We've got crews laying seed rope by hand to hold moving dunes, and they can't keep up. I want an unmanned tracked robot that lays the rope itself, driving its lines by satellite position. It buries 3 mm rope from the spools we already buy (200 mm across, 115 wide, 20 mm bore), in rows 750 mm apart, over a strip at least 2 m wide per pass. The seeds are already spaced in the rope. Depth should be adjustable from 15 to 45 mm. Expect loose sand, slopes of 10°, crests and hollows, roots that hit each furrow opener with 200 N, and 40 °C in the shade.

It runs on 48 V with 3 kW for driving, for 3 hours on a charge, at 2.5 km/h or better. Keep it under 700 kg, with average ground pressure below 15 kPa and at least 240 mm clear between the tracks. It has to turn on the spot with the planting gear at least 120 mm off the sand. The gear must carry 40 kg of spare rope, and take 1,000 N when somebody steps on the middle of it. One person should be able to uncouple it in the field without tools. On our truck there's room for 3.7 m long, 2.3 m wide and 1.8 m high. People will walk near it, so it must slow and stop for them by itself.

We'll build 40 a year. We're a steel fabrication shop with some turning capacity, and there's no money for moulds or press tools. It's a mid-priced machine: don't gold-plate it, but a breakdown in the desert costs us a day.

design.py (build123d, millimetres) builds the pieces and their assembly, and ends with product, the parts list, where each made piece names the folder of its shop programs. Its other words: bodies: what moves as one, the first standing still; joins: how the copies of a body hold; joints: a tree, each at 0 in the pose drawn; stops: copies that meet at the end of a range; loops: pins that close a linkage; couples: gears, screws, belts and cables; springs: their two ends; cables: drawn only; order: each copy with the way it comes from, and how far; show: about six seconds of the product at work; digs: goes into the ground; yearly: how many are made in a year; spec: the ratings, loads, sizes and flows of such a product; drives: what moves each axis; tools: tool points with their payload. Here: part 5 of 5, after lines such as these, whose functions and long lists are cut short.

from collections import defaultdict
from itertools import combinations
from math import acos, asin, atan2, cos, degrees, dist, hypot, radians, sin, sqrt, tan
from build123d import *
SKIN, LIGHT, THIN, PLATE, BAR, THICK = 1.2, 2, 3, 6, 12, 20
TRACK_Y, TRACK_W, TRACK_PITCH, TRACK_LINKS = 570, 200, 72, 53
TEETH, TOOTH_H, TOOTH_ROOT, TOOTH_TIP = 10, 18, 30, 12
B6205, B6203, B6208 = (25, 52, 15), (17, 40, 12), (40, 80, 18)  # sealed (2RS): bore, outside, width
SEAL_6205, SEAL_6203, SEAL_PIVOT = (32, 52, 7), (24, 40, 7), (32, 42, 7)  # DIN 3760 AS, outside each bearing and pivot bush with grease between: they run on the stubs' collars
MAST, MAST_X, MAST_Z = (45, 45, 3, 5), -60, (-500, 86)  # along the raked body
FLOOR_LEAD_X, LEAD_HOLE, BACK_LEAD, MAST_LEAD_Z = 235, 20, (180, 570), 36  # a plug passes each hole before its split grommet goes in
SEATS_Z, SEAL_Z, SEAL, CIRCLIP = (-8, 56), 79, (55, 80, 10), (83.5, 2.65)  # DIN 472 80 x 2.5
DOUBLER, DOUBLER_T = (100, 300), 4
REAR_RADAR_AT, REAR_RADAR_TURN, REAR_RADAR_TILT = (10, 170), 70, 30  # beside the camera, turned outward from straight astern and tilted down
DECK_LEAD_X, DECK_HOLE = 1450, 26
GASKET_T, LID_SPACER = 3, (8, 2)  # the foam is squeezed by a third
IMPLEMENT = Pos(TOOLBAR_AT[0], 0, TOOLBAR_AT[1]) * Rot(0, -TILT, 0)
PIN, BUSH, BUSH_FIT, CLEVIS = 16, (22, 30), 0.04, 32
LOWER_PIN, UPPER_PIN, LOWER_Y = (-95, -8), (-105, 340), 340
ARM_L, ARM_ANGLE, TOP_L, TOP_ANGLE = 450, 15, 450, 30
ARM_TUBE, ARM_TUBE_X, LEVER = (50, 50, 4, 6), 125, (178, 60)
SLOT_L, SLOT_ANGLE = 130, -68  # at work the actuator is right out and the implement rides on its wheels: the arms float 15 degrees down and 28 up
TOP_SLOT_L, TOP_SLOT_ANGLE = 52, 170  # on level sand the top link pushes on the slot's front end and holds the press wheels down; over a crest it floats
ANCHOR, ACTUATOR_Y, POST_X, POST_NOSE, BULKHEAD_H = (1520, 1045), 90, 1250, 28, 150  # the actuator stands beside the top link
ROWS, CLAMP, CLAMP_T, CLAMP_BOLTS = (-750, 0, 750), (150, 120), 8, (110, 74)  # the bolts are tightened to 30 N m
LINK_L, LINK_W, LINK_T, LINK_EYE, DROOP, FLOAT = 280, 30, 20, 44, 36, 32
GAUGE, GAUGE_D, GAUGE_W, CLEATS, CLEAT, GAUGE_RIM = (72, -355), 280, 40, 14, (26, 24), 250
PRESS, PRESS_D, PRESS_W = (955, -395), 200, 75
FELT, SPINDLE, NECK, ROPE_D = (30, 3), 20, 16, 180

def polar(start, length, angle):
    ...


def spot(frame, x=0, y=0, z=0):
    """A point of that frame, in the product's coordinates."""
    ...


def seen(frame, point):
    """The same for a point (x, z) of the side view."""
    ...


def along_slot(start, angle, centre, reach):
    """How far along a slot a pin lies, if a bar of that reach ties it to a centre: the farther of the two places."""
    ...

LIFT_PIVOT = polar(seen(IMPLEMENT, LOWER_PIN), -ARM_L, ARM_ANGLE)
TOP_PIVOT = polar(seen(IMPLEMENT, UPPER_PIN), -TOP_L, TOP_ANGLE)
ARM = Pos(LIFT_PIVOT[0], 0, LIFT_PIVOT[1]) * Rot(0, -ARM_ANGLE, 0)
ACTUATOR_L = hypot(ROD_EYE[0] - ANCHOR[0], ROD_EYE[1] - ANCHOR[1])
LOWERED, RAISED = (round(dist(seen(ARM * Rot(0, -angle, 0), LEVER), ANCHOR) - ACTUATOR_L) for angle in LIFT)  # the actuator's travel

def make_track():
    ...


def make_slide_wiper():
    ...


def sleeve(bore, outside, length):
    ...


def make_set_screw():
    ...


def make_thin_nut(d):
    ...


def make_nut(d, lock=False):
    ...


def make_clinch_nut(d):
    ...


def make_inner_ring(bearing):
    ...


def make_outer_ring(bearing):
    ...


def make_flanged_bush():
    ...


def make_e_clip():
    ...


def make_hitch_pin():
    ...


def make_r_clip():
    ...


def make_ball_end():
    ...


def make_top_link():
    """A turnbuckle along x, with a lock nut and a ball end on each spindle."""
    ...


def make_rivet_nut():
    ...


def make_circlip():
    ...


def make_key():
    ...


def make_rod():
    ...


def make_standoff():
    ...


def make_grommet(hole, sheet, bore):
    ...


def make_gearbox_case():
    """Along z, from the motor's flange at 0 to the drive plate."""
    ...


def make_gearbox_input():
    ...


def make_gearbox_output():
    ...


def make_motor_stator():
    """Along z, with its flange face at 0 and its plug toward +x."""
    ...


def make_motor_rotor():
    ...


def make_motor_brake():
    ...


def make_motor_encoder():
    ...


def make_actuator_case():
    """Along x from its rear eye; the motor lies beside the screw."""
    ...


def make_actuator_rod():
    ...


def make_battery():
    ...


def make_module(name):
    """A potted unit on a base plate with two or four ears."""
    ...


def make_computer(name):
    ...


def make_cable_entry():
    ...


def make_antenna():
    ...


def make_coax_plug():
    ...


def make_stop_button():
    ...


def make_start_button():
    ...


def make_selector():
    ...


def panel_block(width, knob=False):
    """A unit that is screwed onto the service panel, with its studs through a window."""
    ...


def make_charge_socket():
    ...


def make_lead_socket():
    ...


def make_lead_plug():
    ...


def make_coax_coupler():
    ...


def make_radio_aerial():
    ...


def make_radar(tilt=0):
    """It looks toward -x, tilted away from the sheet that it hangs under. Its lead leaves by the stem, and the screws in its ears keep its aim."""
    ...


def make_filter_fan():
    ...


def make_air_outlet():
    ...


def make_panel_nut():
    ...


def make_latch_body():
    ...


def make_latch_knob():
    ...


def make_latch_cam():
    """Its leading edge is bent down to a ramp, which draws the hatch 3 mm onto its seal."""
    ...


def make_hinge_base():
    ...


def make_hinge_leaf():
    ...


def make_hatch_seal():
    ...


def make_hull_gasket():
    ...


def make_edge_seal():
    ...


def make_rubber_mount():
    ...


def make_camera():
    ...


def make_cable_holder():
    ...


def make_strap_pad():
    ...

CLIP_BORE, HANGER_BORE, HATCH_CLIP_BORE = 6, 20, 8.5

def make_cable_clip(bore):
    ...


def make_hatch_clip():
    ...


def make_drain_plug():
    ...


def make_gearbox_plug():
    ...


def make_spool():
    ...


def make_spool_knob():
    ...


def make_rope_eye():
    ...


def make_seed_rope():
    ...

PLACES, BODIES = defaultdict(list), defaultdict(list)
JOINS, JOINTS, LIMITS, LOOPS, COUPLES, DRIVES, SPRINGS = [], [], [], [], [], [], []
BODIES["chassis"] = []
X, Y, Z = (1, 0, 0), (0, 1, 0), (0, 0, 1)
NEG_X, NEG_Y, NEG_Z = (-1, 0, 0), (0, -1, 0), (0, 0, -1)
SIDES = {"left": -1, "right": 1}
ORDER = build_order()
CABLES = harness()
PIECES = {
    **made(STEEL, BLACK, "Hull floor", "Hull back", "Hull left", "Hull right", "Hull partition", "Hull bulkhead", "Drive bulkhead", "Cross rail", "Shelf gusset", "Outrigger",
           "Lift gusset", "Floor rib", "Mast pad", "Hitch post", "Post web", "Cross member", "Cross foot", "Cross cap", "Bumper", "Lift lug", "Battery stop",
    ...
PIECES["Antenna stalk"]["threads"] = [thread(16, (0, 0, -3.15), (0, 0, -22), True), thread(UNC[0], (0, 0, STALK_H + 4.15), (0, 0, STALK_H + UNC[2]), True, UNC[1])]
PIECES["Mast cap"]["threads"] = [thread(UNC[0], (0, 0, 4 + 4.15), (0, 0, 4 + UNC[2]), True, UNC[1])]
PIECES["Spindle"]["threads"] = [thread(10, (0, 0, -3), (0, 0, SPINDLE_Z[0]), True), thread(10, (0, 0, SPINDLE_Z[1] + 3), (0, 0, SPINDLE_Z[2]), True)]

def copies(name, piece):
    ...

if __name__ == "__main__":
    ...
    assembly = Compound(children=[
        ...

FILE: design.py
        *copies("Lock nut M6", make_nut(6, True)),  # Lock nut M6
        *copies("Lock nut M8", make_nut(8, True)),  # Lock nut M8
        *copies("Lock nut M10", make_nut(10, True)),  # Lock nut M10
        *copies("Lock nut M12", make_nut(12, True)),  # Lock nut M12
        *copies("Jam nut", make_thin_nut(10)),  # Jam nut
        *copies("Nut M12", make_nut(12)),  # Nut M12
        *copies("Nut M16", make_nut(16)),  # Nut M16
        *copies("Clinch nut M5", make_clinch_nut(5)),  # Clinch nut M5
        *copies("Clinch nut M6", make_clinch_nut(6)),  # Clinch nut M6
        *copies("Thrust washer", sleeve(17, 30, 3)),  # Thrust washer
        *copies("E clip", make_e_clip()),  # E clip
        *copies("Tension rod", make_rod()),  # Tension rod
        *copies("Bearing 6203 inner ring", make_inner_ring(B6203)),  # Bearing 6203 inner ring
        *copies("Bearing 6203 outer ring", make_outer_ring(B6203)),  # Bearing 6203 outer ring
        *copies("Bearing 6205 inner ring", make_inner_ring(B6205)),  # Bearing 6205 inner ring
        *copies("Bearing 6205 outer ring", make_outer_ring(B6205)),  # Bearing 6205 outer ring
        *copies("Bearing 6208 inner ring", make_inner_ring(B6208)),  # Bearing 6208 inner ring
        *copies("Bearing 6208 outer ring", make_outer_ring(B6208)),  # Bearing 6208 outer ring
        *copies("Track", make_track()),  # Track
        *copies("Flanged bush", make_flanged_bush()),  # Flanged bush
        *copies("Pivot bush", sleeve(PIN + 0.04, BUSH[0] + BUSH_FIT, BUSH[1])),  # Pivot bush
        *copies("Ball end", make_ball_end()),  # Ball end
        *copies("Top link", make_top_link()),  # Top link
        *copies("Hitch pin", make_hitch_pin()),  # Hitch pin
        *copies("R clip", make_r_clip()),  # R clip
        *copies("Circlip", make_circlip()),  # Circlip
        *copies("Shaft seal", sleeve(*SEAL)),  # Shaft seal
        *copies("Roller seal", sleeve(*SEAL_6205)),  # Roller seal
        *copies("Pivot seal", sleeve(*SEAL_PIVOT)),  # Pivot seal
        *copies("Row seal", sleeve(*SEAL_6203)),  # Row seal
        *copies("Slide wiper", make_slide_wiper()),  # Slide wiper
        *copies("Key", make_key()),  # Key
        *copies("Gearbox case", make_gearbox_case()),  # Gearbox case
        *copies("Set screw", make_set_screw()),  # Set screw
        *copies("Gearbox input", make_gearbox_input()),  # Gearbox input
        *copies("Gearbox output", make_gearbox_output()),  # Gearbox output
        *copies("Gearbox plug", make_gearbox_plug()),  # Gearbox plug
        *copies("Motor stator", make_motor_stator()),  # Motor stator
        *copies("Motor rotor", make_motor_rotor()),  # Motor rotor
        *copies("Motor brake", make_motor_brake()),  # Motor brake
        *copies("Motor encoder", make_motor_encoder()),  # Motor encoder
        *copies("Actuator case", make_actuator_case()),  # Actuator case
        *copies("Actuator rod", make_actuator_rod()),  # Actuator rod
        *copies("Battery", make_battery()),  # Battery
        *copies("Motor driver", make_module("Motor driver")),  # Motor driver
        *copies("Contactor", make_module("Contactor")),  # Contactor
        *copies("Converter", make_module("Converter")),  # Converter
        *copies("Hitch driver", make_module("Hitch driver")),  # Hitch driver
        *copies("Terminal block", make_module("Terminal block")),  # Terminal block
        *copies("Safety relay", make_module("Safety relay")),  # Safety relay
        *copies("Fuse block", panel_block(56)),  # Fuse block
        *copies("Computer", make_computer("Computer")),  # Computer
        *copies("Receiver", make_computer("Receiver")),  # Receiver
        *copies("Remote receiver", make_computer("Remote receiver")),  # Remote receiver
        *copies("Radio aerial", make_radio_aerial()),  # Radio aerial
        *copies("Radar", make_radar()),  # Radar
        *copies("Rear radar", make_radar(REAR_RADAR_TILT)),  # Rear radar
        *copies("Filter fan", make_filter_fan()),  # Filter fan
        *copies("Air outlet", make_air_outlet()),  # Air outlet
        *copies("Camera", make_camera()),  # Camera
        *copies("Antenna", make_antenna()),  # Antenna
        *copies("Cable entry", make_cable_entry()),  # Cable entry
        *copies("Floor grommet", make_grommet(LEAD_HOLE, LIGHT, 5)),  # Floor grommet
        *copies("Roof grommet", make_grommet(LEAD_HOLE, SKIN + DOUBLER_T, 5)),  # Roof grommet
        *copies("Drain plug", make_drain_plug()),  # Drain plug
        *copies("Deck grommet", make_grommet(DECK_HOLE, SKIN, 17)),  # Deck grommet
        *copies("Back grommet", make_grommet(LEAD_HOLE, LIGHT, 10)),  # Back grommet
        *copies("Mast grommet", make_grommet(LEAD_HOLE, MAST[2], 10)),  # Mast grommet
        *copies("Cable holder", make_cable_holder()),  # Cable holder
        *copies("Strap pad", make_strap_pad()),  # Strap pad
        *copies("Lid spacer", sleeve(5.3, *LID_SPACER)),  # Lid spacer
        *copies("Rope eye", make_rope_eye()),  # Rope eye
        *copies("Standoff", make_standoff()),  # Standoff
        *copies("Stop button", make_stop_button()),  # Stop button
        *copies("Start button", make_start_button()),  # Start button
        *copies("Selector", make_selector()),  # Selector
        *copies("Charge socket", make_charge_socket()),  # Charge socket
        *copies("Lead socket", make_lead_socket()),  # Lead socket
        *copies("Lead plug", make_lead_plug()),  # Lead plug
        *copies("Coax coupler", make_coax_coupler()),  # Coax coupler
        *copies("Coax plug", make_coax_plug()),  # Coax plug
        *copies("Panel nut", make_panel_nut()),  # Panel nut
        *copies("Isolator", panel_block(56, knob=True)),  # Isolator
        *copies("Rivet nut", make_rivet_nut()),  # Rivet nut
        *copies("Main fuse", panel_block(36)),  # Main fuse
        *copies("Latch body", make_latch_body()),  # Latch body
        *copies("Latch knob", make_latch_knob()),  # Latch knob
        *copies("Latch cam", make_latch_cam()),  # Latch cam
        *copies("Hinge base", make_hinge_base()),  # Hinge base
        *copies("Hinge leaf", make_hinge_leaf()),  # Hinge leaf
        *copies("Hatch seal", make_hatch_seal()),  # Hatch seal
        *copies("Hull gasket", make_hull_gasket()),  # Hull gasket
        *copies("Edge seal", make_edge_seal()),  # Edge seal
        *copies("Rubber mount", make_rubber_mount()),  # Rubber mount
        *copies("Cable clip", make_cable_clip(CLIP_BORE)),  # Cable clip
        *copies("Lead hanger", make_cable_clip(HANGER_BORE)),  # Lead hanger
        *copies("Hatch clip", make_hatch_clip()),  # Hatch clip
        *copies("Spool knob", make_spool_knob()),  # Spool knob
        *copies("Spool", make_spool()),  # Spool
        *copies("Seed rope", make_seed_rope()),  # Seed rope
    ])


def each_row(joint, value):
    return {f"{joint} {n}": value for n in range(1, len(ROWS) + 1)}


RUN = 2 * TEETH * TRACK_PITCH  # two turns of the sprockets
SOWING = {"left sprocket": 720, "right sprocket": 720, **each_row("gauge wheel", round(degrees(2 * RUN / GAUGE_D))),
          **each_row("press wheel", round(degrees(2 * RUN / PRESS_D))), **each_row("spool", -round(degrees(2 * RUN / ROPE_D)))}
# On level sand the rows carry the toolbar: the actuator's pin lies free in its slot, the top link's at the front end of its own
WORK_PIN_Z = LOWER_PIN[1] - GAUGE[1] + GAUGE_D / 2 - LINK_L * (sin(radians(DROOP)) - sin(radians(DROOP - FLOAT)))
WORK_ARM = degrees(asin((WORK_PIN_Z - LIFT_PIVOT[1]) / ARM_L))
WORK_HEAD = [at + upper - lower for at, upper, lower in zip(polar(LIFT_PIVOT, ARM_L, WORK_ARM), UPPER_PIN, LOWER_PIN)]
WORKING = {"actuator": LOWERED, **each_row("float", FLOAT),
           "hitch float": round(along_slot(seen(ARM * Rot(0, ARM_ANGLE - WORK_ARM, 0), LEVER), WORK_ARM + SLOT_ANGLE, ANCHOR, ACTUATOR_L + LOWERED), 1),
           "top float": round(along_slot(TOP_PIVOT, TOP_SLOT_ANGLE, WORK_HEAD, TOP_L), 1)}
CARRYING = {**dict.fromkeys(WORKING, 0), "actuator": RAISED}

product = {
    "name": "Tracked seed-rope planting robot",
    "yearly": 40,
    "pieces": PIECES,
    "bodies": dict(BODIES),
    "joins": JOINS,
    "joints": JOINTS,
    "stops": LIMITS,
    "loops": LOOPS,
    "couples": COUPLES,
    "springs": SPRINGS,
    "drives": DRIVES,
    "tools": [{"on": "Toolbar-1", "at": spot(IMPLEMENT), "payload_kg": 40}],  # on top of the implement's own weight
    "digs": [f"{piece}-{n}" for piece in ("Furrow shoe", "Rope tube") for n in (1, 2, 3)],
    "cables": CABLES,
    "order": ORDER,
    "show": [{"move": WORKING, "seconds": 1.5},  # the wheels settle on the sand, and the shoes go in
             {"move": {**WORKING, **SOWING}, "seconds": 2.5, "steady": True},
             {"move": CARRYING, "seconds": 1.5},
             {"move": {**CARRYING, "left sprocket": 1080, "right sprocket": 360}, "seconds": 1}],  # it turns on the spot at the headland
    "spec": {"size": [3306, 2006, 1583],
             "grams": 530000,
             "volts": 48, "watts": 3000, "run_hours": 3,
             "loads": [{"on": "Toolbar-1", "newtons": 1000, "way": NEG_Z, "at": spot(IMPLEMENT)},
                       *[{"on": f"Furrow shoe-{n}", "newtons": 200, "way": X} for n in (1, 2, 3)],
                       *[{"joint": f"{side} sprocket", "newton_metres": 350} for side in SIDES]]},
}
